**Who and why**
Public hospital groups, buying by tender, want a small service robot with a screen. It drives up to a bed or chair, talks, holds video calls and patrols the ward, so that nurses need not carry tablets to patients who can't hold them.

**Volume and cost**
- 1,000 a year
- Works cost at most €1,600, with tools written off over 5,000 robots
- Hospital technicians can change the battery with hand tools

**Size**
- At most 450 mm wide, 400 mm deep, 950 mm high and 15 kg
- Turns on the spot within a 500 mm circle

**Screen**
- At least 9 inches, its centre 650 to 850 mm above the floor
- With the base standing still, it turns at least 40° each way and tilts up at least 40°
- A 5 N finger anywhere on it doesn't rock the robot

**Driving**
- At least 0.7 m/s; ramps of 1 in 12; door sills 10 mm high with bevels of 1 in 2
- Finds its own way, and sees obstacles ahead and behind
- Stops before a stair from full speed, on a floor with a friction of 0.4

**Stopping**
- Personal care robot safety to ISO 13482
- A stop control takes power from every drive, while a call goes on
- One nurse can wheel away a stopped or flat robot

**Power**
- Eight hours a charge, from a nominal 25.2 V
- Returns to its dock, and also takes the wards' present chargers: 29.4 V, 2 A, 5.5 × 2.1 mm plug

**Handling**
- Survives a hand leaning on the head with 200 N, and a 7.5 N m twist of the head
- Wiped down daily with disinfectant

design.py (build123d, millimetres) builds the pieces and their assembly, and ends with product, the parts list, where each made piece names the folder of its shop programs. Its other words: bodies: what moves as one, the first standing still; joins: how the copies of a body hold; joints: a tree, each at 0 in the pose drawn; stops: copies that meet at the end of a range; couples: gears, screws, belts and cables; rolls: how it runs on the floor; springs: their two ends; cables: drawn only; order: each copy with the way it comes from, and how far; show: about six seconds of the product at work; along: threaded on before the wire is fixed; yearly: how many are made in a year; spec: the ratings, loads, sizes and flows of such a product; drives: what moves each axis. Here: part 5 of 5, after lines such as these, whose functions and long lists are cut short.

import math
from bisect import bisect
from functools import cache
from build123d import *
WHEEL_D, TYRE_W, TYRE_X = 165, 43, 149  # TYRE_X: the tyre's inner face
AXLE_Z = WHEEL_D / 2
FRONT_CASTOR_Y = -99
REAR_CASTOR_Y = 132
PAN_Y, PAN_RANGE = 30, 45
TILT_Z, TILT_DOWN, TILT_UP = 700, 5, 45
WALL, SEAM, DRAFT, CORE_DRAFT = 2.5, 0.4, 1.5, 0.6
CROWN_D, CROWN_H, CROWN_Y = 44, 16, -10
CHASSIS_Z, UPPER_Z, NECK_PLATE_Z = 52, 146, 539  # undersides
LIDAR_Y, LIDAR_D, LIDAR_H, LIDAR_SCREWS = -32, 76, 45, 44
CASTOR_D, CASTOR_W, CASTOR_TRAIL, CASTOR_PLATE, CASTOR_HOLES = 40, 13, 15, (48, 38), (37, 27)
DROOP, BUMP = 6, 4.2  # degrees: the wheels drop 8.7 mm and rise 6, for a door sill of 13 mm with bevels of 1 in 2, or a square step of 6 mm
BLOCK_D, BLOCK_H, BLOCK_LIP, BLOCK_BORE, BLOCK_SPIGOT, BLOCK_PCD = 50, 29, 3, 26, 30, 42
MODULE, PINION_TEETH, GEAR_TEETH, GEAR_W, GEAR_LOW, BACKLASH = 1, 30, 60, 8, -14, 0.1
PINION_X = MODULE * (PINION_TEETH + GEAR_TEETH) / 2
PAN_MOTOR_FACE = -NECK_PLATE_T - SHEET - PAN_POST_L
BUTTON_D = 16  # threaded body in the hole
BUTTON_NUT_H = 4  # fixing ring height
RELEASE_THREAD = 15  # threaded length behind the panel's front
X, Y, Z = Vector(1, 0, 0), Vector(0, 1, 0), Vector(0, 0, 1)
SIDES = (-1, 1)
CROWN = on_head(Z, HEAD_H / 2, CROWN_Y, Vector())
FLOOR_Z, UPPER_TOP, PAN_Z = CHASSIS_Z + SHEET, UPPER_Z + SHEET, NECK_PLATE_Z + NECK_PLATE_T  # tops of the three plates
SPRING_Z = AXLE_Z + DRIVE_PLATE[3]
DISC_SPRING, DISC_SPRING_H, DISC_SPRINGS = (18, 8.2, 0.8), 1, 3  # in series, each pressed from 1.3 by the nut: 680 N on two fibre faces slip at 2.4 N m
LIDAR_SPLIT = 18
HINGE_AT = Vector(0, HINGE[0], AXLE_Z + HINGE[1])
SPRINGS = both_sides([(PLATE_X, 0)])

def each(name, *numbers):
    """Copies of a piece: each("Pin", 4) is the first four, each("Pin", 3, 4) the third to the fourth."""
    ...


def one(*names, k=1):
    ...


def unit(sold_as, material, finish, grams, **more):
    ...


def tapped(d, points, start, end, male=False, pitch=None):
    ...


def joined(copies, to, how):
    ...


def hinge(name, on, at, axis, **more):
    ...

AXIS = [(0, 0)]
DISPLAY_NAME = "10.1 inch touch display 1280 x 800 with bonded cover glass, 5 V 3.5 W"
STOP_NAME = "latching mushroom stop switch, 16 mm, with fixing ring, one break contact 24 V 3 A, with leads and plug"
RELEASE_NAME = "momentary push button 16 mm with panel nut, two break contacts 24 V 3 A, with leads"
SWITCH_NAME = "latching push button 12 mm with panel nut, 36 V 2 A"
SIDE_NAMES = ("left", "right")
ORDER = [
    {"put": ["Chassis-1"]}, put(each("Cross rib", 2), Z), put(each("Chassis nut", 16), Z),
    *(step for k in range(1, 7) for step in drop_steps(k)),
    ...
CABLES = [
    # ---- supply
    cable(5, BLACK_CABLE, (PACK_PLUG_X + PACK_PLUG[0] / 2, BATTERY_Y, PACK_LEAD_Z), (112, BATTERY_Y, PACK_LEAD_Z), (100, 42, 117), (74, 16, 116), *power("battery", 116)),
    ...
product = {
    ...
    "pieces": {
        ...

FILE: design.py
        "Power switch": unit(SWITCH_NAME, "stainless steel", "stainless steel", 8, threads=tapped(12, AXIS, 0, -13, True, 0.75)),
        "Power switch nut": unit(SWITCH_NAME, "brass", "nickel", 1.2, threads=tapped(12, AXIS, 0, 2.5, False, 0.75)),
        "Speaker": unit("box loudspeaker 80 x 30 x 10, 4 ohm, 3 W", "ABS", "black plastic", 26),
        "Speaker gasket": unit("self-adhesive EPDM foam gasket 80 x 30 x 1.5", "foam", "black rubber", 0.1),
        "Microphone": unit("microphone in a rubber boot, 6 mm, electret, with leads", "rubber", "black rubber", 0.25),
        "Grommet": unit("rubber grommet for a 20 mm hole, 20 x 15, 2 mm panel", "rubber", "black rubber", 1.99, flexible=True),
        "Cable clip": unit("self-adhesive cable clip for a 12 mm bundle, nylon", "pa6", "white plastic", 1.2),
        "Neck cable clip": unit("self-adhesive flat cable clamp 20 x 12, nylon", "pa6", "white plastic", 1.4),
        "Head cable clip": unit("self-adhesive raised flat cable clamp 20 x 12, nylon", "pa6", "white plastic", 1.5),
        # One cover glass with a printed border lies over the whole face. Border, camera window and lit area are drawn side by side in it
        "Display border": unit(DISPLAY_NAME, "glass", "#08080a paint", 60),
        "Camera window": unit(DISPLAY_NAME, "glass", "#232a44 paint", 0.2),
        "Display module": unit(DISPLAY_NAME, "steel and glass", "#dff0fc paint", 360),
        "Camera": unit("camera module 8 MP, 32 x 12, 5 V 0.5 W", "FR4", "black plastic", 3),
        "Antenna": unit("flexible antenna 40 x 10, self-adhesive", "polyimide", "black", 0.5),
        "Stop button body": unit(STOP_NAME, "pa6", "black plastic", 5, threads=tapped(BUTTON_D, AXIS, -9.5, -0.5, True, 1)),
        "Stop button head": unit(STOP_NAME, "pa6", "red plastic", 6),
        "Stop button nut": unit(STOP_NAME, "pa6", "grey plastic", 1.5, threads=tapped(BUTTON_D, AXIS, -WALL - BUTTON_NUT_H, -WALL, False, 1)),
        "Stop button contacts": unit(STOP_NAME, "pa6", "grey plastic", 5),
        "Release button": unit(RELEASE_NAME, "stainless steel", "stainless steel", 16, threads=tapped(BUTTON_D, AXIS, 0, -RELEASE_THREAD, True, 1)),
        "Release button nut": unit(RELEASE_NAME, "brass", "nickel", 2.4, threads=tapped(BUTTON_D, AXIS, 0, 3, False, 1)),
    },
    "bodies": {
        "frame": ["Chassis-1"],
        "cradle": ["Cross bar-1", *(copy for name in ("Drive plate", "Hinge screw", "Wheel gearbox", "Wheel motor", "Bearing housing", "Housing circlip") for copy in each(name, 2)),
                   *each("Bar dowel", 4), *each("Wheel bearing outer", 4), *each("Wheel motor screw", 8), *each("Housing screw", 8)],
        **{f"{side} wheel": one("Wheel motor shaft", "Coupling", "Axle", "Wheel hub", "Tyre", "Wheel washer", "Wheel screw", "Hub cap", k=k) + each("Wheel bearing inner", 2 * k - 1, 2 * k) for k, side in enumerate(SIDE_NAMES, 1)},
        "front swivel": ["Castor fork-1"], "front castor": ["Castor wheel-1"],
        "rear swivel": ["Castor fork-2"], "rear castor": ["Castor wheel-2"],
        "lidar": ["Lidar turret-1"],
        "pinion": one("Pan pinion", "Tolerance ring", "Slip hub", "Pinion set screw", "Pan motor shaft", "Angle magnet"),
        "pan": [*one("Pan shaft", "Pan inner spacer", "Pan gear", "Pan circlip", "Tilt gearbox", "Tilt motor", "Tilt motor tags", "Motor seat", "Stop rod", "Neck cable clip", "Neck front", "Neck back"), "Angle board-2", *each("Angle board standoff", 3, 4), *each("Angle board screw", 3, 4),
                *(copy for name in ("Pan bearing inner", "Yoke cheek", "Tilt bush", "Stop rod clip") for copy in each(name, 2)), *(copy for name in ("Cheek screw", "Cheek dowel", "Tilt motor screw", "Neck screw") for copy in each(name, 4))],
        "tilt": [*one("Head plate", "Tilt motor shaft", "Tilt hub", "Tilt pin", "Clutch washer", "Pivot washer", "Head computer", "Head heat sink", "Face frame", "Display border", "Camera window", "Display module",
                      "Camera", "Head shell", "Crown"), "Angle magnet-2", *each("Ear screw", 3), *each("Clutch spring", DISC_SPRINGS),
                 *(copy for name in ("Tilt set screw", "Tilt arm", "Friction washer", "Pivot nut", "Camera screw", "Antenna", "Head cable clip", "Ear") for copy in each(name, 2)),
                 *(copy for name in ("Head plate nut", "Tilt arm screw", "Computer standoff", "Computer screw", "Shell post", "Shell post screw", "Face frame screw", "Head shell screw") for copy in each(name, 4))],
    },
    "joins": [
        *joined(each("Cross rib", 2), "Chassis-1", "weld"), *joined(each("Cross rib", 3, 4), "Upper plate-1", "weld"),  # stitch welds on both sides
        *joined(each("Chassis nut", 16) + each("Drop sensor nut", 12), "Chassis-1", "press"), *joined(each("Shelf nut", 4) + each("Board standoff", 8), "Board shelf-1", "press"),
        *([f"Bracket nut-{k}", f"Panel bracket-{k}", "press"] for k in range(1, 5)), *joined(each("Tray nut", 2), "Battery tray-1", "press"), *joined(each("Upper standoff", 6) + each("Spring guide", 2), "Upper plate-1", "press"),
        *joined([*each("Block nut", 3), *each("Pan stop pin", 2), "Column nut-2", "Column nut-4", "Pinion bush-1"], "Neck plate-1", "press"),
        *joined(each("Bar dowel", 4), "Cross bar-1", "press"), *joined(each("Cheek dowel", 4), "Pan shaft-1", "press"), *joined(one("Pan pinion", "Slip hub"), "Tolerance ring-1", "press"),
        *joined(each("Buffer", 2), "Chassis-1", "glue"), *joined(each("Buffer", 3, 4), "Upper plate-1", "glue"), *joined(each("Inline plug", 4), "Left spine-1", "glue"), *joined(each("Inline plug", 5, 8), "Right spine-1", "glue"),
        *joined(each("Head plate nut", 4) + each("Computer standoff", 4), "Head plate-1", "press"), *joined(each("Head cable clip", 2), "Head plate-1", "glue"), ["Pan bearing inner-2", "Pan shaft-1", "press"],
        *(join for k, side in enumerate(("Left", "Right"), 1) for pair in [(2 * k - 1, 2 * k)] for join in (
            [f"{side} spine-1", "Upper plate-1", "weld"], [f"Gusset-{k}", "Upper plate-1", "weld"], [f"Gusset-{k}", f"{side} spine-1", "weld"],  # fillet welds round the foot
            *joined(each("Spine nut", *pair) + [f"Column nut-{pair[0]}"], f"{side} spine-1", "press"), *joined(each("Flank insert", *pair), f"{side} flank-1", "press"),
            [f"{side} bezel-1", f"{side} flank-1", "glue"], *joined(each("Sensor sleeve", *pair), f"{side} bezel-1", "press"), *joined(each("Contact stud", *pair), f"Charge contact-{k}", "press"),
            *joined(each("Wheel bearing inner", *pair), f"Axle-{k}", "press"), [f"Tyre-{k}", f"Wheel hub-{k}", "overmould"], [f"Hub cap-{k}", f"Wheel hub-{k}", "snap"],
            [f"Hinge bush-{k}", f"Side plate-{k}", "press"], [f"Speaker gasket-{k}", f"Speaker-{k}", "glue"],
            [f"Tilt bush-{k}", f"Yoke cheek-{k}", "press"], [f"Antenna-{k}", "Face frame-1", "glue"],
            *joined(each("Angle board standoff", *pair), f"Angle board-{k}", "press"), *joined(each("Cable clip", *pair), f"{side} spine-1", "glue"))),
        *([f"Transducer-{k}", f"Sensor sleeve-{k}", "press"] for k in range(1, 7)), *joined(each("Sensor sleeve", 5, 6) + each("Microphone", 2), "Column front-1", "press"),
        ["Tunnel roof-1", "Tunnel liner-1", "glue"], ["Dock receiver-1", "Tail panel-1", "glue"], ["Display border-1", "Face frame-1", "glue"],
        ["Battery pad-1", "Battery strap-1", "glue"], ["Neck cable clip-1", "Tilt gearbox-1", "glue"], ["Angle magnet-1", "Pan pinion-1", "glue"], ["Angle magnet-2", "Tilt pin-1", "glue"],
    ],
    "joints": [
        hinge("cradle", "frame", HINGE_AT, X, range=[-DROOP, BUMP], lifted=True),  # the wheels drop as a sill lifts a castor
        *(hinge(f"{name} wheel", "cradle", (side * TYRE_X, 0, AXLE_Z), X) for name, side in zip(SIDE_NAMES, SIDES)),
        *(joint for end, y in (("front", FRONT_CASTOR_Y), ("rear", REAR_CASTOR_Y)) for joint in (
            hinge(f"{end} swivel", "frame", (0, y, CHASSIS_Z - 7), Z), hinge(f"{end} castor", f"{end} swivel", (0, y + CASTOR_TRAIL, CASTOR_D / 2), X))),
        hinge("lidar", "frame", (0, LIDAR_Y, UPPER_TOP + LIDAR_SPLIT), Z),
        hinge("pan", "frame", (0, PAN_Y, PAN_Z + BLOCK_H / 2), Z, range=[-PAN_RANGE, PAN_RANGE]),
        hinge("pinion", "frame", (PINION_X, PAN_Y, PAN_Z + PAN_MOTOR_FACE), Z),
        hinge("tilt", "pan", (0, PAN_Y, TILT_Z), -X, range=[-TILT_DOWN, TILT_UP]),
    ],
    "stops": [{"joint": "cradle", "at": at, "between": ["Drive plate-1", buffer]} for at, buffer in ((-DROOP, "Buffer-1"), (BUMP, "Buffer-3"))],

    "springs": [{"copy": f"Cradle spring-{k}", "from": ["cradle", [x, y, SPRING_Z]], "to": ["frame", [x, y, UPPER_Z]]} for k, (x, y) in enumerate(SPRINGS, 1)],
    "couples": [{"follows": "pinion", "drive": "pan", "ratio": -GEAR_TEETH / PINION_TEETH, "between": ["Pan pinion-1", "Pan gear-1"]}],
    "drives": [
        *({"joint": f"{side} wheel", "by": one("Wheel gearbox", "Wheel motor shaft", k=k), "rated": 1.5, "peak": 3, "speed": 540} for k, side in enumerate(SIDE_NAMES, 1)),
        {"joint": "pan", "by": one("Pan motor", "Pan motor shaft"), "rated": 1.6, "peak": 3, "speed": 45},  # the tolerance ring slips at the peak; beyond it the head turns to a stop pin
        {"joint": "tilt", "by": one("Tilt gearbox", "Tilt motor shaft"), "rated": 1.5, "peak": 2.4, "speed": 30},  # the worm holds without power; the clutch slips at the peak, and the stop rod takes a leaning hand
        {"joint": "lidar", "by": one("Lidar base", "Lidar turret"), "rated": 0.005, "peak": 0.01, "speed": 3600},  # the scanner's own motor, which turns only its turret
    ],
    "rolls": {"along": [0, -1, 0], "wheels": [["left wheel", "Tyre-1"], ["right wheel", "Tyre-2"], ["front castor", "Castor wheel-1"], ["rear castor", "Castor wheel-2"]]},
    "cables": CABLES,
    "order": ORDER,
    "show": [
        {"move": {"roll": 450, "lidar": 1080}, "seconds": 2},
        {"move": {"pan": 40, "tilt": 10, "lidar": 1620}, "seconds": 1},
        {"move": {"pan": -40, "tilt": 35, "lidar": 2700}, "seconds": 2},
        {"move": {"pan": -10, "tilt": 5, "lidar": 3240}, "seconds": 1},
        {"move": {"pan": 0, "tilt": 0, "roll": 0, "lidar": 3960}, "seconds": 1.5},
    ],
    "spec": {"grams": 13000, "volts": 25.2, "run_hours": 8, "size": [392, 339, 845],
             "loads": [{"on": "Crown-1", "newtons": 200, "way": [0, 0, -1], "at": list(CROWN.origin + CROWN.z_dir * CROWN_H)}, {"joint": "pan", "newton_metres": 7.5}]},  # a hand that leans on the head, or turns it by an ear
}
